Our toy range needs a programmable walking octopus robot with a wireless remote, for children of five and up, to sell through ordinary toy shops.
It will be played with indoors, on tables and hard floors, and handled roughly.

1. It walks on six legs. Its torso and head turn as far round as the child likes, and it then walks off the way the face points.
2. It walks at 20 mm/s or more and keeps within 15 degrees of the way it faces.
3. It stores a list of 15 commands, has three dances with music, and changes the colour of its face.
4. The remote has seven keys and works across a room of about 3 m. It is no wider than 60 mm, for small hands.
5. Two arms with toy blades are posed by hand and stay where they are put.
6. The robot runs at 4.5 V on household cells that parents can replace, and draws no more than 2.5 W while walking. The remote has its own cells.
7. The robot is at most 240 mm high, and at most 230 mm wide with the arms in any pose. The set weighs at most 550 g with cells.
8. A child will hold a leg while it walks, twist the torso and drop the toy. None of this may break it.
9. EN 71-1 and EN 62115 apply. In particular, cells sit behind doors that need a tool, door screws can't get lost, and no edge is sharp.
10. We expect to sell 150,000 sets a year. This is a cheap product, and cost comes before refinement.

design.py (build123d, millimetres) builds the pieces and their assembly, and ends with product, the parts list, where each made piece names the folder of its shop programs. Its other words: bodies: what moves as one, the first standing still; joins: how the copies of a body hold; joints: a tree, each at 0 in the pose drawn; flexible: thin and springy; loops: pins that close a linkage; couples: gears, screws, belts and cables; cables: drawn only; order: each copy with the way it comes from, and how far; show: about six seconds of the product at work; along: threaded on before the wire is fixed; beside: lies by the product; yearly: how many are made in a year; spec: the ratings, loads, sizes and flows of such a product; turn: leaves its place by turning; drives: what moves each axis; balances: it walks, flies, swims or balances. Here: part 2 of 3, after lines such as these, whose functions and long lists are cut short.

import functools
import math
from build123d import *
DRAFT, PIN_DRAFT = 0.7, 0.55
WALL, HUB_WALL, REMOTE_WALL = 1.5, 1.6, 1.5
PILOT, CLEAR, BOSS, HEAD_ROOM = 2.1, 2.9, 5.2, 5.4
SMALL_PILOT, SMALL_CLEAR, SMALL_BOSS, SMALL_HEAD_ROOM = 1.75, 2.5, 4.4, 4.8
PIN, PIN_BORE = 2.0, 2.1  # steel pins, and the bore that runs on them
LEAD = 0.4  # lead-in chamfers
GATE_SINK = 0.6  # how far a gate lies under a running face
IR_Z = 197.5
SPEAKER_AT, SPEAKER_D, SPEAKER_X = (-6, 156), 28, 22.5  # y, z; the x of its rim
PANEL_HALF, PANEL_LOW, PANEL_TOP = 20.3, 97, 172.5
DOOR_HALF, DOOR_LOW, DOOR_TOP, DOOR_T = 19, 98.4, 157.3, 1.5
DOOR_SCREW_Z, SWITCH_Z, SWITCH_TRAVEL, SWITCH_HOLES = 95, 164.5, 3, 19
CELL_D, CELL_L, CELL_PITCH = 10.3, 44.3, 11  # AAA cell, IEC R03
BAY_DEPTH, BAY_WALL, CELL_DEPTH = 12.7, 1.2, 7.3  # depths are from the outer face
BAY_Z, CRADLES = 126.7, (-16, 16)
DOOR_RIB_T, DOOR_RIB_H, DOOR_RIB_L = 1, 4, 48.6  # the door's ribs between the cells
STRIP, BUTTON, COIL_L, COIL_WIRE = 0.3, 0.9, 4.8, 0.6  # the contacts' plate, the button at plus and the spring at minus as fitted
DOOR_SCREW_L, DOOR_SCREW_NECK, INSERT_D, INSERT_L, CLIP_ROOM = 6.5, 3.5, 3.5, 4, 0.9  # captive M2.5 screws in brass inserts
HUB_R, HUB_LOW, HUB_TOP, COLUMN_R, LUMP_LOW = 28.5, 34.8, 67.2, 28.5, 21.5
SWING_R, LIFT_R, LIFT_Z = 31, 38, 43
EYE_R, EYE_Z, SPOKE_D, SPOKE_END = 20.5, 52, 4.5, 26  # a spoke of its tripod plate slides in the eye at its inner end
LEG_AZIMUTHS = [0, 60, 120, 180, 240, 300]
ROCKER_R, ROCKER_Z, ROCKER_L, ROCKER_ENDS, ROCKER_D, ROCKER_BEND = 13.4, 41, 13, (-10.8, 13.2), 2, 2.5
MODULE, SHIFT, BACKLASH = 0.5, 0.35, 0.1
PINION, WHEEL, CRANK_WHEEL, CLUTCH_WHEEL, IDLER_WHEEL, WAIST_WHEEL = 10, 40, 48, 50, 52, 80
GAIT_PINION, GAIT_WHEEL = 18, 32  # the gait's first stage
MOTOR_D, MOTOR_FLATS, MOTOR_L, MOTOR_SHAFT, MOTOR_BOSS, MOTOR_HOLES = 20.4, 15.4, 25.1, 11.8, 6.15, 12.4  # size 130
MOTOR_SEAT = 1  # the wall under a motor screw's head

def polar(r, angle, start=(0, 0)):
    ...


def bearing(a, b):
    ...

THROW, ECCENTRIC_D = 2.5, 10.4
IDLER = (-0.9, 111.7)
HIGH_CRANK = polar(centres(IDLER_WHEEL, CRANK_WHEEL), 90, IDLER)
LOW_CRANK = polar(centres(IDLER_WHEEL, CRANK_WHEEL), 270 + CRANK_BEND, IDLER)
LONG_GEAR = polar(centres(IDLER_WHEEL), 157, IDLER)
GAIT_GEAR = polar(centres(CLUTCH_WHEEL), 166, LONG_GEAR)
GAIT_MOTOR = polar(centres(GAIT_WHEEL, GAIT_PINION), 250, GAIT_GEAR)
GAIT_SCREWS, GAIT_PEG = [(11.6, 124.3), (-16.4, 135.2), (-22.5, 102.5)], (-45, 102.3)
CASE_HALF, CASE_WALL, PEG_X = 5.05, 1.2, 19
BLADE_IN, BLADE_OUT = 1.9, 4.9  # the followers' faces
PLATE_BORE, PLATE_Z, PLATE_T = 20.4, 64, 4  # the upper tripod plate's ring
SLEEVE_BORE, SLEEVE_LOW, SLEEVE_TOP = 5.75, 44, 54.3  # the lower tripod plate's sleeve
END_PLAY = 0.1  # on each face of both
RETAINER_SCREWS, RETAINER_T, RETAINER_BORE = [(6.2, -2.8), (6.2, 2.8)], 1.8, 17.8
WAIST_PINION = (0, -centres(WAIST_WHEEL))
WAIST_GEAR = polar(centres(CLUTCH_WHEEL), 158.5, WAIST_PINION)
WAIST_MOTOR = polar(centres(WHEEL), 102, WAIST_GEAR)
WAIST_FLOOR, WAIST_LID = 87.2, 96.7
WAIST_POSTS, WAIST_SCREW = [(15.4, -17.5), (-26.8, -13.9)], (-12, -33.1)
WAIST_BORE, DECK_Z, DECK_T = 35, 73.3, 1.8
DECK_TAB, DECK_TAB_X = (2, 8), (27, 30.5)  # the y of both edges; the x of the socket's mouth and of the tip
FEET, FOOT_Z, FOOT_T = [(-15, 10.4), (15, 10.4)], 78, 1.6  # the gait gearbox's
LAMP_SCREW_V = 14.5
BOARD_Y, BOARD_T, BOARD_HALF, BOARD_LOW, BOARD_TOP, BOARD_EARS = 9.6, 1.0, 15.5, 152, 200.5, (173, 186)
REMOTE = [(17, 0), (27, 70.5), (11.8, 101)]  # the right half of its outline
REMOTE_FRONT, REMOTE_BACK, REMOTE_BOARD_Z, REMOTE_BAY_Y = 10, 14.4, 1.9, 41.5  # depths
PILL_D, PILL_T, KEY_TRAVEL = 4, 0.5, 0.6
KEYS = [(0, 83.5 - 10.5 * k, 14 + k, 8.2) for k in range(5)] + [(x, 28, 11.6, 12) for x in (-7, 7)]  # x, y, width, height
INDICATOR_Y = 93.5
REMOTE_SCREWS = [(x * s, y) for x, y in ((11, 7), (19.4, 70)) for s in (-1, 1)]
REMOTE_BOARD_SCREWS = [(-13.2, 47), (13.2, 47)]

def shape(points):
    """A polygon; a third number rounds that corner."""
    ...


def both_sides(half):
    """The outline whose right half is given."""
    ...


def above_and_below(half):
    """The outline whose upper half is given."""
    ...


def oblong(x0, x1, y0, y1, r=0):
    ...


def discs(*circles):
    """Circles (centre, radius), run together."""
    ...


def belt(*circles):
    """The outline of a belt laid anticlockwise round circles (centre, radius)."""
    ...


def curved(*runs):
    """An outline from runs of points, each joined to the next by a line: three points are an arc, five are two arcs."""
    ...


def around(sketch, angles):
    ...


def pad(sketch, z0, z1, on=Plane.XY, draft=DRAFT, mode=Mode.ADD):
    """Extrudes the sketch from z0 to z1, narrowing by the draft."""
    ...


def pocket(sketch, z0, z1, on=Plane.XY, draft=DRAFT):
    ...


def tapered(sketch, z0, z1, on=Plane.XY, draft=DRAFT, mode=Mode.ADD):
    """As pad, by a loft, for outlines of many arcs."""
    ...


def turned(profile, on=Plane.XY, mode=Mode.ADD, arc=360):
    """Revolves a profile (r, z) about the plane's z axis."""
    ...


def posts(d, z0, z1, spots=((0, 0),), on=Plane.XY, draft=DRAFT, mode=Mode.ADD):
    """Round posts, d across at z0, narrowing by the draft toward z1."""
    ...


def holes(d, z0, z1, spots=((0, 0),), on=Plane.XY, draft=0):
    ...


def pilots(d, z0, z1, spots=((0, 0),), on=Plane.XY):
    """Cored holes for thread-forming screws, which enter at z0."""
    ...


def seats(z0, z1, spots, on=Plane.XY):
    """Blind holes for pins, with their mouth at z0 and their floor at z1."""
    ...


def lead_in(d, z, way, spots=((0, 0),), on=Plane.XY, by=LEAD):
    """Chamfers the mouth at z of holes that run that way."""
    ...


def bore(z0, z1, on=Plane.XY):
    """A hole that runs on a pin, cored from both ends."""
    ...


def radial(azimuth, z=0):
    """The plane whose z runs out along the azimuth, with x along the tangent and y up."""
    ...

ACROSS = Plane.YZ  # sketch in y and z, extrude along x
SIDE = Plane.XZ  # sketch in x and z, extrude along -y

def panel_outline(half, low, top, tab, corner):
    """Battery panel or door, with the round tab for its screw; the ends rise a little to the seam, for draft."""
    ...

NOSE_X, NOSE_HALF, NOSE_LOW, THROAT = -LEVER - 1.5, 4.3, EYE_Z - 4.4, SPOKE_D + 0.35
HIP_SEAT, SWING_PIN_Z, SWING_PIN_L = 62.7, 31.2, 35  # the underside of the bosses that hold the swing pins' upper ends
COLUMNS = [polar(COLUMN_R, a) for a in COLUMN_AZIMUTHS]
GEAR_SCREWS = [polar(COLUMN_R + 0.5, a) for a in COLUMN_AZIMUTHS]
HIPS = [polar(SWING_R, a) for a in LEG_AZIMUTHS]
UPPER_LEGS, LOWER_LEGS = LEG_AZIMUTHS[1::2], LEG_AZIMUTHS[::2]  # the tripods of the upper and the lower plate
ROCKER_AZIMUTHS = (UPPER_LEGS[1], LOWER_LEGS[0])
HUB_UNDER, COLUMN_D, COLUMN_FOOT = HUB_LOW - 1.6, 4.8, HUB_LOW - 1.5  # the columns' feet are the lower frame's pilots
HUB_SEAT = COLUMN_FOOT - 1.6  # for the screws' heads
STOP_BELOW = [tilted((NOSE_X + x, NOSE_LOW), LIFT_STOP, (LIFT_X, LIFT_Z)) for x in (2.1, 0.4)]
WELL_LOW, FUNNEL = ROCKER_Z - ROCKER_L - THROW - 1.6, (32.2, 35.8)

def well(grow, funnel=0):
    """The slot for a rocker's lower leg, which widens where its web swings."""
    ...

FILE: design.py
def make_lower_hub_frame():
    lump = [(polar(COLUMN_R, -30), 4.2), ((31.5, -5), 5.5), ((31.5, 5), 5.5), (polar(COLUMN_R, 30), 4.2)]
    with BuildPart() as p:
        posts(2 * HUB_R, HUB_LOW, HUB_UNDER)
        pad(around(belt(((22, -5), 3.7), ((SWING_R, 0), 3.7), ((22, 5), 3.7)), LOWER_LEGS), HUB_LOW, HUB_UNDER)
        pad(around(belt(*lump), UPPER_LEGS), HUB_LOW, LUMP_LOW + 3, draft=1)
        pad(around(belt(((26, -8), 4), ((31.5, -4.6), 5.2), ((31.5, 4.6), 5.2), ((26, 8), 4)), UPPER_LEGS), LUMP_LOW + 3, LUMP_LOW, draft=12)
        pocket(around(belt(((26.2, -7.2), 2.4), ((31.3, -4.4), 3.9), ((31.3, 4.4), 3.9), ((26.2, 7.2), 2.4)), UPPER_LEGS), LUMP_LOW, HUB_UNDER)
        pocket(around(discs(((29.2, -11.4), 1.45), ((29.2, 11.4), 1.45)), UPPER_LEGS), LUMP_LOW, HUB_UNDER)
        pocket(around(oblong(18, 22.1, -9.6, 9.6, 1.5), UPPER_LEGS), LUMP_LOW, HUB_UNDER)
        holes(HEAD_ROOM + 0.1, LUMP_LOW, HUB_SEAT, COLUMNS, draft=0.6)
        holes(CLEAR, HUB_SEAT, HUB_LOW, COLUMNS)
        holes(COLUMN_D + 0.15, COLUMN_FOOT, HUB_LOW, COLUMNS)
        lead_in(COLUMN_D + 0.15, HUB_LOW, -1, COLUMNS)
        # bosses for the swing pins, with a rib below and the leg's stop above
        posts(5.6, HUB_UNDER, SWING_PIN_Z - LEAD, HIPS)
        for a in LEG_AZIMUTHS:
            upright = SIDE.rotated((0, 0, a))
            rib = [(18.7, HUB_LOW), (HUB_R - 1, HUB_LOW), (HUB_R - 1.1, HUB_LOW + 1.5), *[(SWING_R + x, z) for x, z in STOP_BELOW]]
            stop = pad(shape(rib), -1, 1, upright, 0, Mode.PRIVATE)
            add(stop & pad(around(oblong(16, HUB_R, -0.75, 0.75), [a]), HUB_LOW, NOSE_LOW, mode=Mode.PRIVATE))
        pad(around(oblong(21, SWING_R - 2, -0.7, 0.7), LEG_AZIMUTHS), HUB_UNDER, SWING_PIN_Z)
        holes(PIN, SWING_PIN_Z - LEAD, HUB_LOW, HIPS)
        lead_in(PIN, SWING_PIN_Z - LEAD, 1, HIPS)
        # wells for the rockers, with funnels that catch them as they hang
        for a in ROCKER_AZIMUTHS:
            at = lambda z, sketch: Plane.XY.offset(z) * around(sketch, [a])
            loft([at(z, well(grow, funnel)) for z, grow, funnel in ((WELL_LOW - 1.1, 1.1, 0), (FUNNEL[0] - 0.6, 1.25, 0), (HUB_LOW - 0.5, 1.25, 1.8), (FUNNEL[1], 1, 1.8))], ruled=True)
            loft([at(z, well(grow, funnel)) for z, grow, funnel in ((WELL_LOW, 0, 0), (FUNNEL[0], 0.08, 0), (FUNNEL[1], 0.08, 2))], ruled=True, mode=Mode.SUBTRACT)
    return p.part


# ---------------------------------------------------------------- tripod plates, followers and rockers

POST_IN, POST_OUT, POST_LOW = 11.8, 15, EYE_Z - 2.6  # the upper plate's posts, from its ring down to its spokes
POST_LEAN = 3  # degrees; the mould's halves shut on this cone
ROCKER_EYE_HALF = 8


def spokes(azimuths, start):
    r = SPOKE_D / 2
    for a in azimuths:
        turned([(0, start), (r, start), (r, SPOKE_END - 1), (r - 0.8, SPOKE_END), (0, SPOKE_END)], radial(a, EYE_Z))


def rocker_eye(azimuth):
    """A long eye for the rocker, which hangs under a spoke."""
    along = Plane((*polar(ROCKER_R, azimuth), ROCKER_Z), x_dir=(*polar(1, azimuth), 0), z_dir=(*polar(1, azimuth + 90), 0))
    pad(around(oblong(ROCKER_R - 1.3, ROCKER_R + 1.3, -2.15, 2.15), [azimuth]), EYE_Z, ROCKER_Z)
    for way in (-1, 1):
        posts(4.5, 0, way * ROCKER_EYE_HALF, on=along)
    holes(PIN_BORE, -ROCKER_EYE_HALF, ROCKER_EYE_HALF, on=along)
    for way in (-1, 1):
        lead_in(PIN_BORE, way * ROCKER_EYE_HALF, -way, on=along, by=0.3)


def post_out(z):
    return POST_OUT - (z - EYE_Z) * math.tan(math.radians(POST_LEAN))


def make_upper_tripod_plate():
    top, r = PLATE_Z + PLATE_T, PLATE_BORE / 2
    with BuildPart() as p:
        turned([(0, POST_LOW), (POST_OUT - 0.05, POST_LOW), (POST_OUT, EYE_Z), (post_out(top - 1), top - 1), (0, top - 1)])
        section = lambda inner, half: shape(above_and_below([(inner, 0), (inner + 0.05, half), (17, half)]))
        rows = ((POST_LOW, POST_IN + 0.15, 2.9), (PLATE_Z, POST_IN - 0.02, 3.9), (top, POST_IN - 0.02, 3.8))
        bars = [loft([Plane.XY.offset(z) * around(section(inner, half), [a]) for z, inner, half in rows], ruled=True, mode=Mode.PRIVATE) for a in UPPER_LEGS]
        add(Part(bars), mode=Mode.INTERSECT)
        turned([(r + 0.02, PLATE_Z + 0.3), (r + 0.3, PLATE_Z), (12.7, PLATE_Z), (12.65, top), (r - 0.02, top)])
        spokes(UPPER_LEGS, ROCKER_R)
        rocker_eye(ROCKER_AZIMUTHS[0])
    return p.part


def make_lower_tripod_plate():
    r = SLEEVE_BORE / 2
    with BuildPart() as p:
        turned([(0, SLEEVE_LOW), (4.5, SLEEVE_LOW), (4.6, EYE_Z), (4.55, SLEEVE_TOP), (0, SLEEVE_TOP)])
        spokes(LOWER_LEGS, r)
        for a in LOWER_LEGS:
            web = pad(shape([(4, SLEEVE_LOW + 1), (POST_OUT - 0.5, POST_LOW + 0.2), (POST_OUT - 0.4, EYE_Z), (4, EYE_Z)]), -1, 1, SIDE.rotated((0, 0, a)), 0, Mode.PRIVATE)
            add(web & pad(around(oblong(3, 16, -0.9, 0.9), [a]), EYE_Z, SLEEVE_LOW, mode=Mode.PRIVATE))
        rocker_eye(ROCKER_AZIMUTHS[1])
        holes(SLEEVE_BORE, SLEEVE_TOP, SLEEVE_LOW, draft=PIN_DRAFT)
        lead_in(SLEEVE_BORE, SLEEVE_TOP, -1, by=0.3)
    return p.part


def make_rocker():
    """Keeps a tripod plate from turning with the torso: one leg of the wire slides in the plate's eye, the other in a well of the hub."""
    t0, t1 = ROCKER_ENDS
    with BuildPart() as p:
        with BuildLine():
            FilletPolyline((t0, 0), (t1, 0), (t1, -ROCKER_L), (t0, -ROCKER_L), radius=ROCKER_BEND)
        with BuildSketch(ACROSS.offset(t0)):
            Circle(ROCKER_D / 2)
        sweep()
    return p.part


IDLER_HUB = 4


def follower_blade(way, stem):
    """The blade with its two eyes and a window for the idler's hub, on the side of the cranks that way gives; stem is its lower end, from the front round to the back."""
    eye, window = ECCENTRIC_D / 2 + 1.8, IDLER_HUB / 2 + THROW + 0.4
    with BuildSketch(mode=Mode.PRIVATE) as s:
        add(discs((LOW_CRANK, eye), (HIGH_CRANK, eye), (IDLER, window + 2.4)))
        add(belt((IDLER, 5), (HIGH_CRANK, 3.5)))
        add(belt((LOW_CRANK, 5.5), (IDLER, 5.5)))
        add(shape([polar(eye - 0.5, 165, LOW_CRANK), *stem, polar(eye - 0.5, -25, LOW_CRANK)]))
    pad(s.sketch, way * BLADE_IN, way * BLADE_OUT, ACROSS, 0)
    holes(ECCENTRIC_D + 0.15, way * BLADE_IN, way * BLADE_OUT, [LOW_CRANK, HIGH_CRANK], ACROSS)
    lead_in(ECCENTRIC_D + 0.15, way * BLADE_IN, way, [LOW_CRANK, HIGH_CRANK], ACROSS, 0.3)
    holes(2 * window, way * BLADE_IN, way * BLADE_OUT, [IDLER], ACROSS)
    for crank in (LOW_CRANK, HIGH_CRANK):  # cored out to a web
        line = bearing(IDLER, crank)
        pocket(belt((polar(9.4, line, IDLER), 2.6), (polar(16, line, IDLER), 2.2)), way * BLADE_OUT, way * (BLADE_IN + 1.2), ACROSS, 0)


def segment(r, chord):
    """The part of a disc that lies beyond x = chord."""
    y = math.sqrt(r * r - chord * chord)
    return curved([(chord, -y), (r, 0), (chord, y)])


FLANGE_Z, FLANGE_R, FLANGE_T = PLATE_Z + PLATE_T + END_PLAY, 11.5, 1.7
STEM_HALF, STEM_FACE, SHOULDER = 2.7, 1.5, 3.7  # the long follower's stem: half its width, the x of its inner face, and the radius at its foot


def make_short_follower():
    """Its flange is forked round the other follower's stem, and lies on the upper plate's ring well past the middle."""
    way_through, r = oblong(-12, BLADE_IN, -STEM_HALF - 2 * THROW - 0.7, STEM_HALF + 2 * THROW + 0.7), RETAINER_BORE / 2 - 0.05
    with BuildPart() as p:
        pad(segment(FLANGE_R, -5) - way_through, FLANGE_Z, FLANGE_Z + FLANGE_T, draft=0)
        pocket(shape([(BLADE_IN + x, FLANGE_Z + FLANGE_T + h) for x, h in ((-12, -0.25), (0, -0.05), (12, -0.25), (12, 1), (-12, 1))]), -13, 13, SIDE, 0)  # its top falls away for draft
        follower_blade(1, [(-3.4, 79), (-3.4, FLANGE_Z + 3.5), (-7, FLANGE_Z + 1), (9, FLANGE_Z + 1), (9.8, 79)])
        pad(segment(r, BLADE_IN + 0.1), FLANGE_Z, FLANGE_Z - 1.2, draft=0)  # pilots the retainer
        pad(segment(r, SHOULDER + 0.3), FLANGE_Z - 1.2, PLATE_Z - END_PLAY, draft=3)
        pilots(SMALL_PILOT, PLATE_Z - END_PLAY, FLANGE_Z + 1.05, RETAINER_SCREWS)
    return p.part


def make_retainer():
    """A whole bush, on which the upper plate turns and hangs; a part floor takes its screws."""
    low, r, seat = PLATE_Z - END_PLAY - RETAINER_T, PLATE_BORE / 2 - 0.17, PLATE_Z - END_PLAY
    with BuildPart() as p:
        turned([(0, low), (FLANGE_R, low), (FLANGE_R, seat), (r + 0.02, seat), (r - 0.02, FLANGE_Z - 0.3), (r - 0.3, FLANGE_Z), (RETAINER_BORE / 2 + 0.05, FLANGE_Z), (RETAINER_BORE / 2, seat), (0, seat)])
        pocket(around(segment(RETAINER_BORE / 2 - 0.05, -SHOULDER - 0.2), [180]), seat, low, draft=0)
        pocket(oblong(-FLANGE_R - 1, 0.6 - FLANGE_R, -5, 5), seat, low, draft=0)  # this flat passes the rocker's eye on its way in
        holes(SMALL_CLEAR - 0.1, low, seat, RETAINER_SCREWS)
    return p.part


def make_long_follower():
    """Its stem is thickened inward from the blade's inner face, up to the low crank."""
    top, r, neck = SLEEVE_TOP + END_PLAY, SLEEVE_BORE / 2 - 0.06, FLANGE_Z + FLANGE_T + 2 * THROW + 0.5
    with BuildPart() as p:
        posts(2 * SHOULDER, top, top + 1, draft=0)
        follower_blade(-1, [(-3.4, 81), (-STEM_HALF, neck), (-STEM_HALF, top + 0.5), (STEM_HALF, top + 0.5), (STEM_HALF, neck)])
        for side in (-1, 1):  # the outer corners keep clear of the retainer
            pocket(shape([(-5, side * 1.3), (-BLADE_IN - 0.2, side * (STEM_HALF + 0.02)), (-5, side * (STEM_HALF + 0.02))][::side]), top + 1, FLANGE_Z + 2 * THROW, draft=0)
        pocket(shape([(-4, top), (-4, FLANGE_Z + THROW), (-5, FLANGE_Z + 2 * THROW), (-6, top)]), -4, 4, SIDE, 0)
        pad(oblong(-STEM_HALF, STEM_HALF, top + 0.5, 71.8), -BLADE_IN, STEM_FACE, ACROSS, 1)
        pocket(oblong(-1, 1, top + 6, 70.4, 0.6), STEM_FACE, -BLADE_IN, ACROSS, 1)
        turned([(0, SLEEVE_LOW - END_PLAY), (r - 0.4, SLEEVE_LOW - END_PLAY), (r - 0.1, SLEEVE_LOW + 0.2), (r, top), (0, top)])
        pilots(SMALL_PILOT, SLEEVE_LOW - END_PLAY, top + 4.5)
    return p.part


# ---------------------------------------------------------------- gears

def teeth(count):
    """Involute teeth, the first of them on +x."""
    shift, pitch = SHIFT if count in (PINION, GAIT_PINION, CRANK_WHEEL) else -SHIFT, MODULE * count / 2
    base, root, tip = pitch * math.cos(math.radians(20)), pitch + MODULE * (shift - 1.25), pitch + MODULE * (shift + 1)
    involute = lambda r: math.tan(a := math.acos(min(base / r, 1))) - a
    width = MODULE * (math.pi / 2 + 2 * shift * math.tan(math.radians(20))) - BACKLASH * (shift < 0)
    half = lambda r: math.degrees(width / 2 / pitch + involute(pitch) - involute(r))
    start = max(base, root)
    radii = (start, (start + tip) / 2, tip)
    runs = []
    for k in range(count):
        a = 360 * k / count
        flanks = [[polar(r, a - half(r)) for r in radii], [polar(r, a + half(r)) for r in radii[::-1]]]
        runs += [[polar(root, a - half(base))], *flanks, [polar(root, a + half(base))]] if root < base else flanks
    return curved(*runs)


GEAR_T, PINION_T = 2.5, 3.2


def make_motor_pinion(count=PINION):
    with BuildPart() as p:
        pad(teeth(count), 0, 4, draft=0)
        holes(PIN - 0.02, 0, 4)
    return p.part


def make_compound_gear(count=WHEEL):
    """Its wheel stands on z = 0, with the pinion under it."""
    rim = MODULE * count / 2 - 2
    with BuildPart() as p:
        pad(teeth(count), 0, GEAR_T, draft=0)
        pad(teeth(PINION), 0, -PINION_T, draft=0)
        turned([(3, GEAR_T), (3.2, GEAR_T - 0.9), (rim - 0.2, GEAR_T - 0.9), (rim, GEAR_T)], mode=Mode.SUBTRACT)
        posts(4.4, GEAR_T, GEAR_T + 0.9)
        bore(-PINION_T, GEAR_T + 1)
    return p.part


CRANK_GATE = (1.4, 3.1)


def make_crank_gear():
    """A wheel with an eccentric on each face, half a turn apart."""
    with BuildPart() as p:
        pad(teeth(CRANK_WHEEL), -1.5, 1.5, draft=0)
        for s in (1, -1):
            posts(ECCENTRIC_D + 2, 1.5 * s, 1.75 * s, [(THROW * s, 0)], draft=0)
            posts(ECCENTRIC_D, 1.75 * s, BLADE_OUT * s, [(THROW * s, 0)], draft=0.5)
            holes(4.4, CASE_HALF * s, 1.5 * s, [((THROW + 1.9) * s, 0)], draft=0.6)
        window = curved([polar(10.2, a) for a in (58, 90, 122)], [(-3.4, 7.1)], [(3.4, 7.1)])
        pocket(around(window, (0, 180)), -1.5, 1.5, draft=0)  # a fork through these times both cranks
        holes(PIN_BORE, -CASE_HALF, CASE_HALF)
        for s in (1, -1):
            lead_in(PIN_BORE, BLADE_OUT * s, -s, by=0.3)
        holes(2.6, BLADE_OUT, BLADE_OUT - GATE_SINK, [CRANK_GATE], draft=45)  # sinks the gate
    return p.part


def make_idler_gear():
    """Keeps the cranks in step, and takes the drive."""
    with BuildPart() as p:
        pad(teeth(IDLER_WHEEL), -1.5, 1.5, draft=0)
        for s in (1, -1):
            turned([(3.2, 1.5 * s), (3.4, 0.6 * s), (10.6, 0.6 * s), (10.8, 1.5 * s)], mode=Mode.SUBTRACT)
            posts(IDLER_HUB, 1.5 * s, BLADE_OUT * s)
        bore(-CASE_HALF, CASE_HALF)
        pocket(oblong(0.7, IDLER_HUB, -IDLER_HUB, IDLER_HUB), BLADE_OUT, BLADE_OUT - GATE_SINK, draft=0)  # sinks the gate
    return p.part


GEAR_Z = HUB_TOP + 2  # where the waist gear's teeth begin
WAIST_FLANGE_R = 38
CLUTCH_Z, SPRING_Z, STEM_D = WAIST_FLOOR + 1.3, WAIST_FLOOR - 6.5, 4.6
SPRING_D, SPRING_WIRE = 6.6, 0.6
DOG_Z, DOG_D = CLUTCH_Z + GEAR_T, 7.2
WAIST_GEAR_Z, JOURNAL_Z, JOURNAL_D = WAIST_FLOOR + 0.9 + PINION_T, DECK_Z + 1.2, 7.4
# The gait has the waist's clutch with a lighter spring, laid along x: a height less CLUTCH_SHIFT is an x
CLUTCH_SHIFT, LONG_GEAR_END = 77.5, -2
GAIT_GEAR_X, GAIT_MOTOR_X = CLUTCH_Z - CLUTCH_SHIFT - 1, CASE_HALF - 1.6


def make_waist_gear():
    """Fixed on the hub; its flange is the waist bearing."""
    with BuildPart() as p:
        turned([(16.3, HUB_TOP), (WAIST_FLANGE_R, HUB_TOP), (WAIST_FLANGE_R, GEAR_Z), (33.6, GEAR_Z + 0.3), (33.2, GEAR_Z), (16.3, GEAR_Z)])
        pocket(oblong(WAIST_FLANGE_R - GATE_SINK, WAIST_FLANGE_R + 1, -10, 10), HUB_TOP, GEAR_Z + 1, draft=0)  # a flat sinks the gate
        pad(teeth(WAIST_WHEEL), GEAR_Z, GEAR_Z + 4, draft=0)
        holes(WAIST_BORE, GEAR_Z + 4, HUB_TOP, draft=0.6)
        lead_in(WAIST_BORE, GEAR_Z + 4, -1, by=0.3)
        window = curved([polar(33, a) for a in (-24.5, 0, 24.5)], [polar(21.2, a) for a in (24.5, 0, -24.5)])
        pocket(around(window, LEG_AZIMUTHS), GEAR_Z, HUB_TOP, draft=0)
        holes(SMALL_CLEAR, HUB_TOP, GEAR_Z, GEAR_SCREWS)
    return p.part


def stem_section(play):
    return curved([polar(STEM_D / 2 + play, a) for a in (38, 180, 322)])


def clutch_stem():
    """Carries the spring and the clutch wheel, and keys the dog."""
    posts(STEM_D + 0.2, SPRING_Z, DOG_Z + 0.1, draft=PIN_DRAFT)
    pad(stem_section(-0.05), DOG_Z + 0.1, DOG_Z + 2.6, draft=0)
    pilots(SMALL_PILOT, DOG_Z + 2.6, DOG_Z - 3.4)


def make_waist_pinion():
    """Walks round the waist gear."""
    with BuildPart() as p:
        pad(teeth(PINION), GEAR_Z + 0.5, JOURNAL_Z, draft=0)
        posts(JOURNAL_D, SPRING_Z, JOURNAL_Z, draft=PIN_DRAFT)
        clutch_stem()
        holes(2.1, GEAR_Z, DOG_Z - 5, draft=1)
    return p.part


def make_long_gear():
    """Reaches past the short follower to the idler. It turns on a pin at one end, and on the dog at the other."""
    with BuildPart() as p:
        pad(teeth(PINION), CLUTCH_SHIFT + LONG_GEAR_END, SPRING_Z - 1.2, draft=0)
        posts(JOURNAL_D, SPRING_Z, SPRING_Z - 1.2, draft=0)
        clutch_stem()
        floor = CLUTCH_SHIFT + CRANK_PIN_X + SHORT_PIN_L + 0.4
        holes(PIN_BORE, CLUTCH_SHIFT + LONG_GEAR_END, floor)
        holes(1.8, floor, DOG_Z - 4.4, draft=1)
        lead_in(PIN_BORE, CLUTCH_SHIFT + LONG_GEAR_END, 1, by=0.3)
    return p.part


def clutch_teeth(mode):
    """Six ridges that ride over each other when the torso is twisted or a leg is held."""
    for a in range(0, 360, 60):
        pad(shape([(-0.85, 0.05), (0, -0.8), (0.85, 0.05)]), 2.7 if mode == Mode.ADD else 2, 4 if mode == Mode.ADD else 4.3, radial(a, DOG_Z), 0, mode)


def make_clutch_wheel():
    with BuildPart() as p:
        pad(teeth(CLUTCH_WHEEL), CLUTCH_Z, DOG_Z, draft=0)
        turned([(5.5, DOG_Z), (5.7, DOG_Z - 0.9), (10, DOG_Z - 0.9), (10.2, DOG_Z)], mode=Mode.SUBTRACT)
        clutch_teeth(Mode.SUBTRACT)
        holes(STEM_D + 0.18, CLUTCH_Z, DOG_Z)
    return p.part


def make_clutch_dog():
    with BuildPart() as p:
        turned([(0, DOG_Z), (4.2, DOG_Z), (4.15, WAIST_LID - 0.2), (DOG_D / 2, WAIST_LID - 0.2), (DOG_D / 2, WAIST_LID + 1.3), (DOG_D / 2 - 0.3, WAIST_LID + 1.6), (2.5, WAIST_LID + 1.6), (2.4, DOG_Z + 3.7), (0, DOG_Z + 3.7)])
        clutch_teeth(Mode.ADD)
        pocket(stem_section(0), DOG_Z, DOG_Z + 2.6, draft=0)
        holes(SMALL_CLEAR, DOG_Z, WAIST_LID)
    return p.part


def make_clutch_spring():
    with BuildPart() as p:
        posts(SPRING_D, 0, CLUTCH_Z - SPRING_Z, draft=0)
        holes(SPRING_D - 2 * SPRING_WIRE, 0, CLUTCH_Z - SPRING_Z)
    return p.part


# ---------------------------------------------------------------- gearboxes

def motor_screws(at, angle):
    return [polar(MOTOR_HOLES / 2, angle + a, at) for a in (0, 180)]


GAIT_MOTOR_TURN, WAIST_MOTOR_TURN = 0, 90  # the line through each motor's two screws
GAIT_ROOMS = [(LONG_GEAR, 13.2), (GAIT_GEAR, 10.75), (GAIT_MOTOR, 8.4)]
CRANK_ROOM, IDLER_ROOM, CASE_LOW = 13.15, 13.8, DECK_Z + DECK_T + 0.7
GEAR_PIN_L, SHORT_PIN_L, CRANK_PIN_X, GAIT_PIN_X = 16, 12, -7.4, -1.2  # the pins' lengths, and where they begin


def chamber(grow):
    """The room for the cranks, the idler and the followers, which leave at its foot."""
    front, back = LOW_CRANK[0] - CRANK_ROOM - grow, IDLER[0] + IDLER_ROOM + grow
    with BuildSketch() as s:
        add(belt((IDLER, IDLER_ROOM + grow), (HIGH_CRANK, CRANK_ROOM + grow)))
        add(discs((LOW_CRANK, CRANK_ROOM + grow)))
        add(oblong(front - 0.05, back - 0.1, CASE_LOW - 5, IDLER[1]))
        add(oblong(-30, 30, 0, CASE_LOW - (0 if grow else 2)), mode=Mode.SUBTRACT)
    return s.sketch


def case_plate():
    """The flange on which the gait gearbox's two halves meet."""
    lugs = [belt((c, 2.8), (polar(5, bearing(c, LONG_GEAR), c), 4)) for c in GAIT_SCREWS[1:]]
    return chamber(1.15) + discs(*[(c, r + 1.15) for c, r in GAIT_ROOMS], (GAIT_SCREWS[0], 2.8)) + lugs + belt((GAIT_PEG, 3.4), (GAIT_MOTOR, 7))


def gait_foot(way):
    """Stands on a post of the deck; the closed end of its slot keeps the wall against the follower."""
    (x, y), wall = FEET[1], CASE_HALF + CASE_WALL
    pad(oblong(y - 4.9, y + 4.9, FOOT_Z - 0.07, FOOT_Z + FOOT_T + 0.07), way * (wall - 0.3), way * (x + 3.2), ACROSS, PIN_DRAFT)
    for side in (-1, 1):
        rib = [(wall - 0.3, FOOT_Z + 1, 0.6), (x + 2, FOOT_Z + 1, 0.5)], [FOOT_Z + 6.5, FOOT_Z + FOOT_T + 0.2]
        loft([ACROSS.offset(way * at) * oblong(y + side * 4.1 - half, y + side * 4.1 + half, low, top) for (at, low, half), top in zip(*rib)])
    pocket(around(belt(((x, y), 2.25), ((x + 5, y), 2.5)), [0]) if way > 0 else belt(((-x - 5, y), 2.5), ((-x, y), 2.25)), FOOT_Z - 1, FOOT_Z + FOOT_T + 0.15, draft=0)

def make_gait_case():
    floor, pins = -CASE_HALF - CASE_WALL, [LOW_CRANK, IDLER, HIGH_CRANK]
    with BuildPart() as p:
        tapered(case_plate(), CASE_HALF, GAIT_MOTOR_X, ACROSS, 1)
        tapered(chamber(1.1), GAIT_MOTOR_X, floor, ACROSS, 1)
        posts(10.8, GAIT_MOTOR_X, floor, [LONG_GEAR], ACROSS, PIN_DRAFT)
        posts(BOSS + 0.3, GAIT_MOTOR_X, floor, GAIT_SCREWS[:1], ACROSS)
        tapered(chamber(0), CASE_HALF, -CASE_HALF, ACROSS, PIN_DRAFT, Mode.SUBTRACT)
        holes(8.6, CASE_HALF, -CASE_HALF, [LONG_GEAR], ACROSS, PIN_DRAFT)
        posts(BOSS - 0.2, CASE_HALF, -CASE_HALF, GAIT_SCREWS[:1], ACROSS, -PIN_DRAFT)
        posts(BOSS, GAIT_MOTOR_X, -2, GAIT_SCREWS[1:], ACROSS)
        pilots(PILOT, CASE_HALF, floor, GAIT_SCREWS, ACROSS)
        posts(4.4, floor, CRANK_PIN_X - 1, [*pins, LONG_GEAR], ACROSS)
        posts(4.4, -CASE_HALF, LONG_GEAR_END - 0.2, [LONG_GEAR], ACROSS)
        posts(4.4, GAIT_MOTOR_X, GAIT_PIN_X - 1, [GAIT_GEAR], ACROSS)
        posts(4.4, CASE_HALF, GAIT_GEAR_X - GEAR_T - 1.1, [GAIT_GEAR], ACROSS)
        seats(-CASE_HALF, CRANK_PIN_X - 0.05, pins, ACROSS)
        holes(PIN, LONG_GEAR_END - 0.2, CRANK_PIN_X, [LONG_GEAR], ACROSS)  # the short pin's knurl bites here
        lead_in(PIN, LONG_GEAR_END - 0.2, -1, [LONG_GEAR], ACROSS, 0.3)
        seats(GAIT_GEAR_X - GEAR_T - 1.1, GAIT_PIN_X - 0.05, [GAIT_GEAR], ACROSS)
        holes(MOTOR_BOSS + 0.1, CASE_HALF, GAIT_MOTOR_X, [GAIT_MOTOR], ACROSS)
        holes(2.3, CASE_HALF, GAIT_MOTOR_X, motor_screws(GAIT_MOTOR, GAIT_MOTOR_TURN), ACROSS)
        holes(4.3, CASE_HALF, GAIT_MOTOR_X + MOTOR_SEAT, motor_screws(GAIT_MOTOR, GAIT_MOTOR_TURN), ACROSS)
        for way, root in ((-1, GAIT_MOTOR_X), (1, CASE_HALF)):  # the peg runs in one piece from shell to shell
            turned([(0, root), (2.1, root), (1.85, way * PEG_X), (1.45, way * PEG_X), (1.4, way * (PEG_X + 2.4)), (0.9, way * (PEG_X + 3)), (0, way * (PEG_X + 3))], ACROSS.shift_origin((0, *GAIT_PEG)))
        gait_foot(-1)
    return p.part


def make_gait_cover():
    face, dome, tower = CASE_HALF + CASE_WALL, DOG_Z - CLUTCH_SHIFT + 0.4, WAIST_LID - CLUTCH_SHIFT
    pins, pin_end = [LOW_CRANK, IDLER, HIGH_CRANK], GAIT_PIN_X + GEAR_PIN_L + 0.1
    with BuildPart() as p:
        tapered(case_plate(), CASE_HALF, face, ACROSS, 1)
        for centre, r in GAIT_ROOMS:
            posts(2 * r + 2.2, face, dome + CASE_WALL, [centre], ACROSS, 1)
        posts(11.4, dome + CASE_WALL, tower + 1.6, [LONG_GEAR], ACROSS)
        posts(4.6, face, CRANK_PIN_X + GEAR_PIN_L + 1.1, pins, ACROSS)
        posts(4.4, dome + CASE_WALL, pin_end + 1, [GAIT_GEAR], ACROSS)
        for centre, r in GAIT_ROOMS:
            holes(2 * r + 0.1, CASE_HALF, dome, [centre], ACROSS, 1)
        holes(9.2, dome, tower, [LONG_GEAR], ACROSS, DRAFT)
        holes(DOG_D + 0.15, tower, tower + 1.6, [LONG_GEAR], ACROSS)
        posts(4, dome, GAIT_GEAR_X + PINION_T + 0.2, [GAIT_GEAR], ACROSS)
        seats(CASE_HALF, CRANK_PIN_X + GEAR_PIN_L + 0.1, pins, ACROSS)
        seats(GAIT_GEAR_X + PINION_T + 0.2, pin_end, [GAIT_GEAR], ACROSS)
        holes(3, dome, dome + CASE_WALL, [GAIT_MOTOR], ACROSS)
        holes(4.35, CASE_HALF, face, [GAIT_PEG], ACROSS)
        holes(CLEAR, CASE_HALF, face, GAIT_SCREWS, ACROSS)
        gait_foot(1)
    return p.part


WAIST_ROOMS = [(WAIST_PINION, 13.2), (WAIST_GEAR, 10.7), (WAIST_MOTOR, 8.5)]
WAIST_UNDER, TUBE_OUT, POST_SPIGOT = WAIST_FLOOR - CASE_WALL, 10, 3.9


def make_waist_deck():
    """Its collar and its tube set the waist pinion's distance from the waist gear in one piece; a tab at each side enters a shell."""
    top, r, (y0, y1), (_, tip) = DECK_Z + DECK_T, WAIST_BORE / 2 - 0.14, DECK_TAB, DECK_TAB_X
    with BuildSketch() as plate:
        Circle(19.4)
        add(belt((WAIST_PINION, TUBE_OUT / 2 + 0.3), ((7, -14), 4), ((-7, -14), 4)))
        for spot in WAIST_POSTS + FEET:
            add(belt((spot, 2.9), (polar(14, bearing((0, 0), spot)), 4.4)))
        add(shape(both_sides([(tip - 1, y0), (tip, y0 + 0.8), (tip, y1 - 0.8), (tip - 1, y1)])))
    with BuildPart() as p:
        tapered(plate.sketch, DECK_Z, top)
        turned([(0, top), (r, top), (r, DECK_Z), (r - 0.02, DECK_Z - 2), (r - LEAD, DECK_Z - 2.4), (0, DECK_Z - 2.4)])
        posts(TUBE_OUT + 0.2, top, WAIST_UNDER, [WAIST_PINION], draft=PIN_DRAFT)
        holes(2 * r - 2.6, DECK_Z - 2.4, top, draft=DRAFT)
        holes(JOURNAL_D, JOURNAL_Z - 0.2, WAIST_UNDER, [WAIST_PINION], draft=-PIN_DRAFT)
        holes(6.6, DECK_Z, JOURNAL_Z, [WAIST_PINION])
        posts(BOSS - 0.2, WAIST_UNDER, top, WAIST_POSTS, draft=-PIN_DRAFT)
        posts(POST_SPIGOT, WAIST_UNDER, WAIST_UNDER + 1, WAIST_POSTS, draft=5)
        pilots(PILOT, WAIST_UNDER + 1, top, WAIST_POSTS)
        posts(5.6, FOOT_Z, top, FEET, draft=-DRAFT)
        posts(SMALL_BOSS - 0.05, FOOT_Z, FOOT_Z + FOOT_T - 0.2, FEET, draft=5)
        pilots(SMALL_PILOT, FOOT_Z + FOOT_T, DECK_Z + 0.7, FEET)
    return p.part


def make_waist_case():
    with BuildPart() as p:
        for centre, r in WAIST_ROOMS:
            posts(2 * r + 2.25, WAIST_FLOOR, WAIST_LID, [centre])
            posts(2 * r + 2.25, WAIST_FLOOR, WAIST_UNDER, [centre], draft=40)
        for z in (WAIST_LID, WAIST_UNDER):
            posts(BOSS + 0.6, WAIST_FLOOR, z, WAIST_POSTS)
        posts(BOSS + 0.2, WAIST_FLOOR, WAIST_LID, [WAIST_SCREW])
        posts(TUBE_OUT + 2.5, WAIST_UNDER, WAIST_UNDER - 2.6, [WAIST_PINION])  # socket for the deck's tube
        posts(4.4, WAIST_UNDER, WAIST_LID - GEAR_PIN_L - 0.2, [WAIST_GEAR])
        for centre, r in WAIST_ROOMS:
            holes(2 * r - 0.15, WAIST_FLOOR, WAIST_LID, [centre], draft=-DRAFT)
        posts(3.9, WAIST_FLOOR, WAIST_FLOOR + 0.7, [WAIST_GEAR])  # clear of the clutch wheel when that sinks
        holes(TUBE_OUT + 0.1, WAIST_UNDER, WAIST_UNDER - 2.6, [WAIST_PINION], draft=-PIN_DRAFT)
        lead_in(TUBE_OUT + 0.15, WAIST_UNDER - 2.6, 1, [WAIST_PINION], by=0.3)
        holes(JOURNAL_D + 0.3, WAIST_FLOOR, WAIST_UNDER, [WAIST_PINION])
        seats(WAIST_FLOOR + 0.7, WAIST_LID - GEAR_PIN_L + 0.9, [WAIST_GEAR])
        holes(3, WAIST_FLOOR, WAIST_UNDER, [WAIST_MOTOR])
        holes(CLEAR - 0.1, WAIST_UNDER, WAIST_LID, WAIST_POSTS, draft=-PIN_DRAFT)
        holes(POST_SPIGOT + 0.15, WAIST_UNDER, WAIST_UNDER + 1.15, WAIST_POSTS)
        pilots(PILOT, WAIST_LID, WAIST_UNDER, [WAIST_SCREW])
    return p.part


def make_waist_cover():
    top, screws = WAIST_LID + 1.6, [*WAIST_POSTS, WAIST_SCREW]
    with BuildPart() as p:
        pad(discs(*[(c, r + 1) for c, r in WAIST_ROOMS], *[(c, 2.8) for c in screws]), WAIST_LID, top, draft=0)
        posts(4.6, WAIST_LID, WAIST_GEAR_Z + GEAR_T + 1.1, [WAIST_GEAR])
        posts(4.4, top, top + 0.8, [WAIST_GEAR])
        seats(WAIST_GEAR_Z + GEAR_T + 1.1, WAIST_LID + 1.1, [WAIST_GEAR])
        holes(DOG_D + 0.15, WAIST_LID, top, [WAIST_PINION])
        holes(MOTOR_BOSS + 0.1, WAIST_LID, top, [WAIST_MOTOR])
        holes(2.3, WAIST_LID, top, motor_screws(WAIST_MOTOR, WAIST_MOTOR_TURN))
        holes(4.3, WAIST_LID, top - MOTOR_SEAT, motor_screws(WAIST_MOTOR, WAIST_MOTOR_TURN))
        holes(CLEAR, WAIST_LID, top, screws)
    return p.part


# ---------------------------------------------------------------- cells' bays and doors

BAY_L = CELL_L + 2 * STRIP + BUTTON + COIL_L
CONTACT_TOP, CONTACT_LOW, CONTACT_HALF, LEG_W = 4.7, CELL_DEPTH - BAY_DEPTH, 4.7, 1.8
LUG_X = CONTACT_HALF - LEG_W / 2
CONTACT_SLOT = [(0, 0), (0.8, 0), (STRIP, BAY_WALL - 0.5), (STRIP, BAY_WALL), (0, BAY_WALL)]  # from the bay's end, and down: a funnel for each leg


def cell_places(cells):
    return [(k - (cells - 1) / 2) * CELL_PITCH for k in range(cells)]


def bay_contacts(cells):
    """(the poles that it meets, x, end of the bay) for each contact of a series."""
    xs = cell_places(cells)
    return [("+", xs[0], 1), *[(("+-", "-+")[k], (a + b) / 2, -(-1) ** k) for k, (a, b) in enumerate(zip(xs, xs[1:]))], ("-", xs[-1], (-1) ** cells)]


def cell_bay(cells, on):
    """A bay for AAA cells behind a door's recess; on is the outer face, centred on the bay."""
    half, length = cells * CELL_PITCH / 2 + 0.1, BAY_L / 2
    pad(oblong(-half - BAY_WALL - 0.15, half + BAY_WALL + 0.15, -length - BAY_WALL - 0.15, length + BAY_WALL + 0.15, 1), -DOOR_T - 0.1, -BAY_DEPTH - BAY_WALL, on)
    pocket(oblong(-half, half, -length, length), -BAY_DEPTH, 0, on, -DRAFT)
    for y in CRADLES:
        pad(oblong(-half - 0.3, half + 0.3, y - 0.6, y + 0.6), -BAY_DEPTH, -CELL_DEPTH - 2.2, on, 0)
    for x in cell_places(cells):
        holes(CELL_D + 0.3, CRADLES[0] - 1, CRADLES[1] + 1, on=Plane(on.from_local_coords((x, 0, -CELL_DEPTH)), z_dir=on.y_dir))
    for poles, x, end in bay_contacts(cells):
        for way in (-1, 1):
            lug = x + way * (LUG_X + cell_places(len(poles))[-1])
            slot = shape([(end * (length - y), -BAY_DEPTH - z) for y, z in CONTACT_SLOT[::end]])
            pocket(slot, lug - LEG_W / 2 + 0.02, lug + LEG_W / 2 - 0.02, Plane(on.origin, x_dir=on.y_dir, z_dir=on.x_dir), 0)


def door_ribs(cells, middle):
    """Keep the cells down in their cradles."""
    for y in CRADLES:
        pad(oblong(1.5 - cells * CELL_PITCH / 2, cells * CELL_PITCH / 2 - 1.5, middle + y - 0.6, middle + y + 0.6), -DOOR_T, CELL_D / 2 + 0.12 - CELL_DEPTH, draft=0)


def door_tabs(top, tabs, on):
    for x in tabs:
        pad(oblong(x - 2.4, x + 2.4, top - 1.8, top + 1.4), 0.2 - DOOR_T, -DOOR_T - 1, on, 0)


def tab_windows(top, tabs, on):
    for x in tabs:
        pocket(oblong(x - 2.7, x + 2.7, top - 3.7, top + 1.8), 0.35 - DOOR_T, -3.4, on, 0)


def insert_boss(spot, seat, on):
    """Takes the insert for a door's screw, under a recess for the screw's clip; the door lies on seat."""
    end = seat - CLIP_ROOM - INSERT_L - 0.8
    posts(INSERT_D + 3.4, seat - 0.5, end, [spot], on)
    holes(5.2, seat, seat - CLIP_ROOM, [spot], on)
    holes(INSERT_D, seat, end, [spot], on)


DOOR_TABS, SWITCH_DEPTH = (-14.5, 14.5), 6.4
SWITCH_SCREWS = [(-SWITCH_HOLES / 2, SWITCH_Z), (SWITCH_HOLES / 2, SWITCH_Z)]


def make_battery_box():
    """x runs across, y is the height above the floor, and z = 0 is the outer face."""
    with BuildPart() as p:
        pad(panel_outline(PANEL_HALF, PANEL_LOW, PANEL_TOP, 6.5, 3), -3, 0, draft=0)
        for x0, x1, y0, y1 in ((-9, 9, PANEL_TOP - 1, PANEL_TOP + 1.5), (-17, -9, PANEL_LOW - 1.8, PANEL_LOW + 1), (9, 17, PANEL_LOW - 1.8, PANEL_LOW + 1)):
            pad(oblong(x0, x1, y0, y1), -WALL - 0.4, -WALL - 1.5, draft=0)  # lips behind the shells
        pocket(panel_outline(DOOR_HALF + 0.2, DOOR_LOW - 0.2, DOOR_TOP + 0.2, 5.4, 2.4), 0, -DOOR_T - 0.1, draft=0)
        cell_bay(3, Plane((0, BAY_Z, 0)))
        tab_windows(DOOR_TOP, DOOR_TABS, Plane.XY)
        insert_boss((0, DOOR_SCREW_Z), -DOOR_T - 0.1, Plane.XY)
        pocket(oblong(-PANEL_HALF + 1.4, PANEL_HALF - 1.4, DOOR_TOP + 3, PANEL_TOP - 1.4, 1.5), -3, -WALL, draft=0)  # cored
        # the switch's recess and bosses
        pad(oblong(-7.6, 7.6, SWITCH_Z - 5.5, SWITCH_Z + 5.5, 1), -WALL, -4, draft=0)
        pocket(oblong(-6.3, 6.3, SWITCH_Z - 4.2, SWITCH_Z + 4.2, 1), 0, -2.8, draft=4)
        pocket(oblong(-4.95, 4.95, SWITCH_Z - 3.4, SWITCH_Z + 3.4), -2.8, -4, draft=0)
        posts(SMALL_BOSS, -WALL, -SWITCH_DEPTH, SWITCH_SCREWS)
        pilots(SMALL_PILOT, -SWITCH_DEPTH, -1.2, SWITCH_SCREWS)
    return p.part


def make_battery_door():
    with BuildPart() as p:
        pad(panel_outline(DOOR_HALF, DOOR_LOW, DOOR_TOP, 5.2, 2.2), -DOOR_T, 0, draft=0)
        turned([(2.5, 0), (4.3, 0), (4, 3, 0.5), (2.7, 3, 0.4)], Plane((0, DOOR_SCREW_Z, 0)))
        holes(CLEAR - 0.2, 0, -DOOR_T, [(0, DOOR_SCREW_Z)])
        door_tabs(DOOR_TOP, DOOR_TABS, Plane.XY)
        door_ribs(3, BAY_Z)
        for x in cell_places(2):  # these keep the door from bowing off its tabs under the cells
            pad(oblong(x - DOOR_RIB_T / 2, x + DOOR_RIB_T / 2, BAY_Z - DOOR_RIB_L / 2, BAY_Z + DOOR_RIB_L / 2), -DOOR_T, -DOOR_T - DOOR_RIB_H, draft=PIN_DRAFT)
    return p.part


def make_switch_slider():
    with BuildPart() as p:
        pad(oblong(-5.5, 5.5, -4, 4, 0.6), -4.2, -5.4, draft=0)
        pad(oblong(-3, 3, -3.2, 3.2, 0.6), -4.2, 1.2, draft=1.5)
        for k in range(-2, 3):
            pad(shape([(k - 0.4, 1.2), (k, 1.65), (k + 0.4, 1.2)]), -2.8, 2.8, SIDE, 0)
        pocket(oblong(-1.58, 1.58, -1.58, 1.58), -5.4, -2.4, draft=0)
        pocket(oblong(-1.3, 1.3, -1.3, 1.3), -2.4, -0.3, draft=0)
    return p.part


# ---------------------------------------------------------------- remote

REMOTE_BAY = Plane((0, REMOTE_BAY_Y, -REMOTE_BACK), x_dir=(1, 0, 0), z_dir=(0, 0, -1))
REMOTE_DOOR = (13, -35.6, 30.6, -31.2)  # half width, both ends, and its screw, from the bay's middle
REMOTE_HEAD = 2  # how deep that screw's head lies
REMOTE_TABS, REMOTE_MEET, MAT_T = (-5.5, 5.5), -3, 1.3
MAT_Z = REMOTE_BOARD_Z + BOARD_T


def remote_outline(inset):
    return [(x - inset * k, y + inset * j) for (x, y), (k, j) in zip(REMOTE, ((0.87, 1), (1.04, -0.18), (0.62, -1)))]


def faceted(points):
    return ConvexPolyhedron([(x * s, y, z) for x, y, z in points for s in (-1, 1)], mode=Mode.PRIVATE)


def remote_body(wall, way, shoulder, crown):
    """One half of the remote, or its room: upright to the shoulder, then in facets to the crown's points."""
    middle = REMOTE[1][1] * 0.7
    return faceted([
        *[(x, y, 0) for x, y in remote_outline(wall)],
        *[(x, y, way * (shoulder - 0.45 * wall)) for x, y in remote_outline(wall + 0.1)],
        *[(x - 0.4 * wall, y + math.copysign(0.55 * wall, middle - y), way * (z - 0.9 * wall)) for x, y, z in crown],
    ])


FRONT_CROWN = [(7, 98, REMOTE_FRONT), (14.6, 20.5, REMOTE_FRONT), (13.8, 5, REMOTE_FRONT - 2)]
BACK_CROWN = [(14.6, 4, REMOTE_BACK), (17.5, 74, REMOTE_BACK), (8, 95, REMOTE_BACK - 3)]


def key_outlines(grow):
    return Sketch([f for x, y, w, h in KEYS for f in oblong(x - w / 2 - grow, x + w / 2 + grow, y - h / 2 - grow, y + h / 2 + grow, (2 if h < 10 else 3.2) + grow).faces()])


def make_remote_front():
    with BuildPart() as room:
        add(remote_body(REMOTE_WALL, 1, 3.4, FRONT_CROWN))
        posts(SMALL_BOSS, MAT_Z, REMOTE_FRONT, REMOTE_BOARD_SCREWS, draft=-DRAFT, mode=Mode.SUBTRACT)
        posts(2, MAT_Z + MAT_T, REMOTE_FRONT, [(s * x, y) for x, y in ((8.4, 78.3), (10, 57.3), (11.6, 36)) for s in (-1, 1)], draft=-1, mode=Mode.SUBTRACT)  # hold the mat down
        posts(SMALL_BOSS, 0, REMOTE_FRONT, REMOTE_SCREWS, draft=-DRAFT, mode=Mode.SUBTRACT)
    with BuildPart() as p:
        add(remote_body(0, 1, 3.4, FRONT_CROWN))
        add(room.part, mode=Mode.SUBTRACT)
        pocket(shape(both_sides(remote_outline(0.8))), 0, 1.3, draft=0)  # rebate for the back's lip
        posts(SMALL_BOSS, 1.3, REMOTE_MEET, REMOTE_SCREWS)
        pilots(SMALL_PILOT, REMOTE_MEET, 2.6, REMOTE_SCREWS)
        pilots(SMALL_PILOT, MAT_Z, MAT_Z + 5.6, REMOTE_BOARD_SCREWS)
        pocket(shape(both_sides([(12.9, 21.2, 2), (14, 31, 2), (10.4, 37, 2), (7.7, 88.6, 2)])), REMOTE_FRONT, REMOTE_FRONT - 0.6, draft=0)  # the keys' field
        pocket(key_outlines(0.3), REMOTE_FRONT, 7, draft=0)
        turned([(0, 7), (1.4, 7), (1.4, REMOTE_FRONT - 0.6), (2, REMOTE_FRONT), (0, REMOTE_FRONT)], Plane((0, INDICATOR_Y, 0)), Mode.SUBTRACT)
        pocket(oblong(-2, 2, 97, 102), 0, 3.4)  # the emitter's window
    return p.part


def make_remote_back():
    half, low, top, screw = REMOTE_DOOR
    with BuildPart() as room:
        add(remote_body(REMOTE_WALL, -1, 7, BACK_CROWN))
        posts(SMALL_HEAD_ROOM + 2.2, REMOTE_MEET, -REMOTE_BACK, REMOTE_SCREWS, draft=-DRAFT, mode=Mode.SUBTRACT)
        pocket(oblong(-half - 1, half + 1, low - 1.4, top + 1.4, 2), 0, -3, REMOTE_BAY, 0)
    with BuildPart() as p:
        add(remote_body(0, -1, 7, BACK_CROWN))
        add(room.part, mode=Mode.SUBTRACT)
        pad(shape(both_sides(remote_outline(0.9))) - shape(both_sides(remote_outline(REMOTE_WALL))) - oblong(-2.2, 2.2, 95, 102), 0, 1.1, draft=0)
        pocket(oblong(-half - 0.2, half + 0.2, low - 0.2, top + 0.4, 2), 0, -DOOR_T - 0.1, REMOTE_BAY, 0)
        cell_bay(2, REMOTE_BAY)
        tab_windows(top, REMOTE_TABS, REMOTE_BAY)
        posts(9.8, -3, -5, [(0, screw)], REMOTE_BAY)
        holes(7.5, 0, -REMOTE_HEAD - DOOR_T - 0.1, [(0, screw)], REMOTE_BAY)
        insert_boss((0, screw), -REMOTE_HEAD - DOOR_T - 0.1, REMOTE_BAY)
        holes(SMALL_CLEAR, REMOTE_MEET, REMOTE_MEET - 1.6, REMOTE_SCREWS)
        holes(SMALL_HEAD_ROOM - 0.2, REMOTE_MEET - 1.6, -REMOTE_BACK, REMOTE_SCREWS, draft=-DRAFT)
        # props under the board
        posts(2.6, REMOTE_BOARD_Z, -12.2, [(-9, 84), (9, 84)], draft=-DRAFT)
        posts(2.6, REMOTE_BOARD_Z, -0.7, [(-9, 35), (9, 35), (0, 24), (0, 57)], draft=0)
    return p.part


def make_remote_door():
    half, low, top, screw = REMOTE_DOOR
    with BuildPart() as p:
        pad(oblong(-half, half, low, top, 1.8), -DOOR_T, 0, draft=0)
        posts(7.1, -DOOR_T, -REMOTE_HEAD - DOOR_T - 0.1, [(0, screw)], draft=4)
        holes(SMALL_HEAD_ROOM, 0, -REMOTE_HEAD, [(0, screw)])
        holes(CLEAR - 0.2, 0, -4, [(0, screw)])
        door_tabs(top, REMOTE_TABS, Plane.XY)
        door_ribs(2, 0)
    return p.part


def make_key_mat():
    with BuildPart() as p:
        pad(shape(both_sides([(14.8, 20.2, 2), (14.8, 36.4, 1), (10.9, 39), (10.9, 58), (9, 89.4, 2)])), MAT_Z, MAT_Z + MAT_T, draft=0)
        for key in key_outlines(0).faces():
            tapered(key, MAT_Z + MAT_T, REMOTE_FRONT + 1, draft=1)
        fillet(p.edges().group_by(Axis.Z)[-1], 0.6)
        pocket(key_outlines(0.9), MAT_Z, MAT_Z + MAT_T - 0.52, draft=0)  # leaves the web that springs
        for key in key_outlines(-1.1).faces():  # the keys are hollow
            tapered(key, MAT_Z, REMOTE_FRONT - 0.5, mode=Mode.SUBTRACT)
        posts(PILL_D + 0.1, REMOTE_FRONT - 0.3, MAT_Z + KEY_TRAVEL + PILL_T, [key[:2] for key in KEYS], draft=PIN_DRAFT)  # each is moulded onto a carbon pill
    return p.part


# ---------------------------------------------------------------- bare boards

MAIN_BOARD = Plane((0, BOARD_Y + BOARD_T, 0), x_dir=(1, 0, 0), z_dir=(0, -1, 0))  # y is the height above the floor
MAIN_OUTLINE = both_sides([(BOARD_HALF, BOARD_LOW), *[(BOARD_HALF + x, z + y) for z in BOARD_EARS for x, y in ((0, -2.5), (3, -2.5), (3, 2.5), (0, 2.5))], (BOARD_HALF, 191), (6, BOARD_TOP)])
SOCKETS = {"battery": (-10, 156, 2), "gait": (10, 156, 2), "waist": (0, 156, 2), "lamp": (-3, 186, 4), "speaker": (10, 186, 2)}  # x, y, poles
SOCKET_PITCH, PLUG_TOP, RECEIVER_Z, BOARD_HOLE = 2, 8, IR_Z - 1, 2.4
LAMP_WIRES = [(7.6, v) for v in (-3.3, -1.1, 1.1, 3.3)]
REMOTE_WIRES, EMITTER_Y = [(-14, 40.5), (14, 40.5)], 94.7
LAMP_OUTLINE, LAMP_SCREWS = both_sides([(11, -18), (11, 18)]), [(0, -LAMP_SCREW_V), (0, LAMP_SCREW_V)]
REMOTE_OUTLINE = both_sides([(14.8, 20.5), (16.6, 42), (16.6, 76), (8.5, 94.6)])


def board(outline, screws=()):
    with BuildPart() as p:
        pad(shape(outline), 0, BOARD_T, draft=0)
        if screws:
            holes(BOARD_HOLE, 0, BOARD_T, screws)
    return p.part


def make_main_board():
    return board(MAIN_OUTLINE)


def make_lamp_board():
    return board(LAMP_OUTLINE, LAMP_SCREWS)


def make_remote_board():
    return board(REMOTE_OUTLINE, REMOTE_BOARD_SCREWS)


# ---------------------------------------------------------------- bought parts

def cross_recess(r, high):
    for a in (0, 90):
        pocket(shape(both_sides([(0.3, high - 1.2), (0.55 * r, high + 0.1)])), -0.25, 0.25, radial(a), 0)


@functools.cache
def make_screw(d, length, washer=0):
    """Pan head with a cross recess; M2 is a machine screw, the others form their own thread."""
    r, high = {2: (2, 1.6), 2.2: (2.1, 1.8), 2.6: (2.45, 2.1)}[d]
    tip = [(0.75, -length), (1, 0.25 - length)] if d == 2 else [(0.1 * d, -length), (d / 2, 0.8 * d - length)]
    collar = [(washer / 2, 0), (washer / 2, 0.6), (r, 0.6)] if washer else [(r, 0)]
    with BuildPart() as p:
        turned([(0, -length), *tip, (d / 2, 0), *collar, (r, high, high / 2), (0, high)])
        cross_recess(r, high)
    return p.part


def make_door_screw():
    """M2.5, necked under its head; a clip on the neck keeps it in its door."""
    with BuildPart() as p:
        turned([(0, -DOOR_SCREW_L), (1, -DOOR_SCREW_L), (1.25, 0.25 - DOOR_SCREW_L), (1.25, -DOOR_SCREW_NECK), (0.94, -DOOR_SCREW_NECK), (0.94, 0), (2.25, 0), (2.25, 1.8, 0.9), (0, 1.8)])
        cross_recess(2.25, 1.8)
    return p.part


def make_door_clip():
    """DIN 6799 1.9."""
    with BuildPart() as p:
        pad(discs(((0, 0), 2.25)) - discs(((0, 0), 0.95)) - shape(above_and_below([(0, 0.8), (0.8, 0.8), (2.3, 1.2)])), 0, 0.5, draft=0)
    return p.part


def make_door_insert():
    with BuildPart() as p:
        posts(INSERT_D, 0, -INSERT_L, draft=0)
        holes(2.5, 0, -INSERT_L)
    return p.part


@functools.cache
def make_contact(poles):
    """For AAA cells: a plate with barbed legs, a flat button for each plus pole and a conical spring for each minus. x runs across the bay, y toward the door and z toward the cell.
    The spring is 9 long when free, and presses with 5 N, or 3.7 N on the shortest cell."""
    places = cell_places(len(poles))
    half, end = CONTACT_HALF + places[-1], CONTACT_LOW - BAY_WALL - (2.2 if len(poles) == 1 else 0)
    with BuildPart() as p:
        pad(shape(both_sides([(half - LEG_W, CONTACT_LOW), (half - LEG_W, end), (half, end), (half, CONTACT_TOP, 0.8)])), 0, STRIP, draft=0)
        for pole, x in zip(poles, places):
            if pole == "+":
                posts(6.8, STRIP, STRIP + BUTTON, [(x, 0)], draft=45)
                holes(6.6, 0, BUTTON, [(x, 0)], draft=45)
            else:
                high = COIL_L + 0.5 - COIL_WIRE
                coil = Helix(high / 5, high, 3.7, (x, 0, STRIP + COIL_WIRE / 2 - 0.2), cone_angle=-17, mode=Mode.PRIVATE)
                sweep(Plane(coil @ 0, z_dir=coil % 0) * discs(((0, 0), COIL_WIRE / 2)), coil, is_frenet=True)
    return p.part


def make_key_pill():
    with BuildPart() as p:
        posts(PILL_D, 0, PILL_T, draft=0)
    return p.part


def make_motor_capacitor():
    """Lies on its motor's back, with a lead to each tag."""
    z = -MOTOR_L - 1.1
    with BuildPart() as p:
        turned([(0, -1), (2, -1, 0.9), (2, 1, 0.9), (0, 1)], Plane((0, 5.5, z)))
        pad(shape(both_sides([(6.2, 5.2, 0.5), (7, 1.4), (7, 0), (7.45, 0), (7.45, 1.4), (6.6, 5.65, 0.9)])), z - 0.22, z + 0.22, draft=0)
    return p.part


@functools.cache
def make_pin(length):
    with BuildPart() as p:
        turned([(0, 0), (0.8, 0), (PIN / 2, 0.2), (PIN / 2, length - 0.2), (0.8, length), (0, length)])
    return p.part


def make_motor_can():
    """Size 130; z = 0 is its front face, and its two M2 holes lie on x."""
    with BuildPart() as p:
        posts(MOTOR_D, 0, -MOTOR_L, draft=0)
        pad(oblong(-11, 11, -MOTOR_FLATS / 2, MOTOR_FLATS / 2), 0, -MOTOR_L, draft=0, mode=Mode.INTERSECT)
        posts(MOTOR_BOSS, -MOTOR_L - 2.1, 1.6, draft=0)
        pad(around(oblong(7.45, 7.75, -1, 1), (0, 180)), -MOTOR_L, -MOTOR_L - 2.1, draft=0)  # solder tags
        holes(2, 0, -2.5, motor_screws((0, 0), 0))
        holes(PIN + 0.06, 2, -MOTOR_L - 1.2)
    return p.part


def make_motor_shaft():
    with BuildPart() as p:
        posts(PIN, -MOTOR_L - 1.1, MOTOR_SHAFT, draft=0)
    return p.part


def make_cell():
    with BuildPart() as p:
        turned([(0, 0), (4.75, 0), (CELL_D / 2, 0.5), (CELL_D / 2, 42.6), (4.75, 43.1), (1.85, 43.1), (1.85, CELL_L), (0, CELL_L)])
    return p.part


def make_o_ring(inside, cord):
    with BuildPart() as p:
        Torus((inside + cord) / 2, cord / 2)
    return p.part


def make_speaker():
    r = SPEAKER_D / 2
    with BuildPart() as p:
        turned([(0, -0.6), (4, -1.4), (r - 1.4, -0.4), (r - 1.4, 0), (r, 0), (r, -2.5), (r - 2.2, -2.5), (7, -3.6), (7, -5.4), (0, -5.4)])
        pad(oblong(-3, 3, 8, 10.6), -2.5, -4, draft=0)  # solder tags
    return p.part
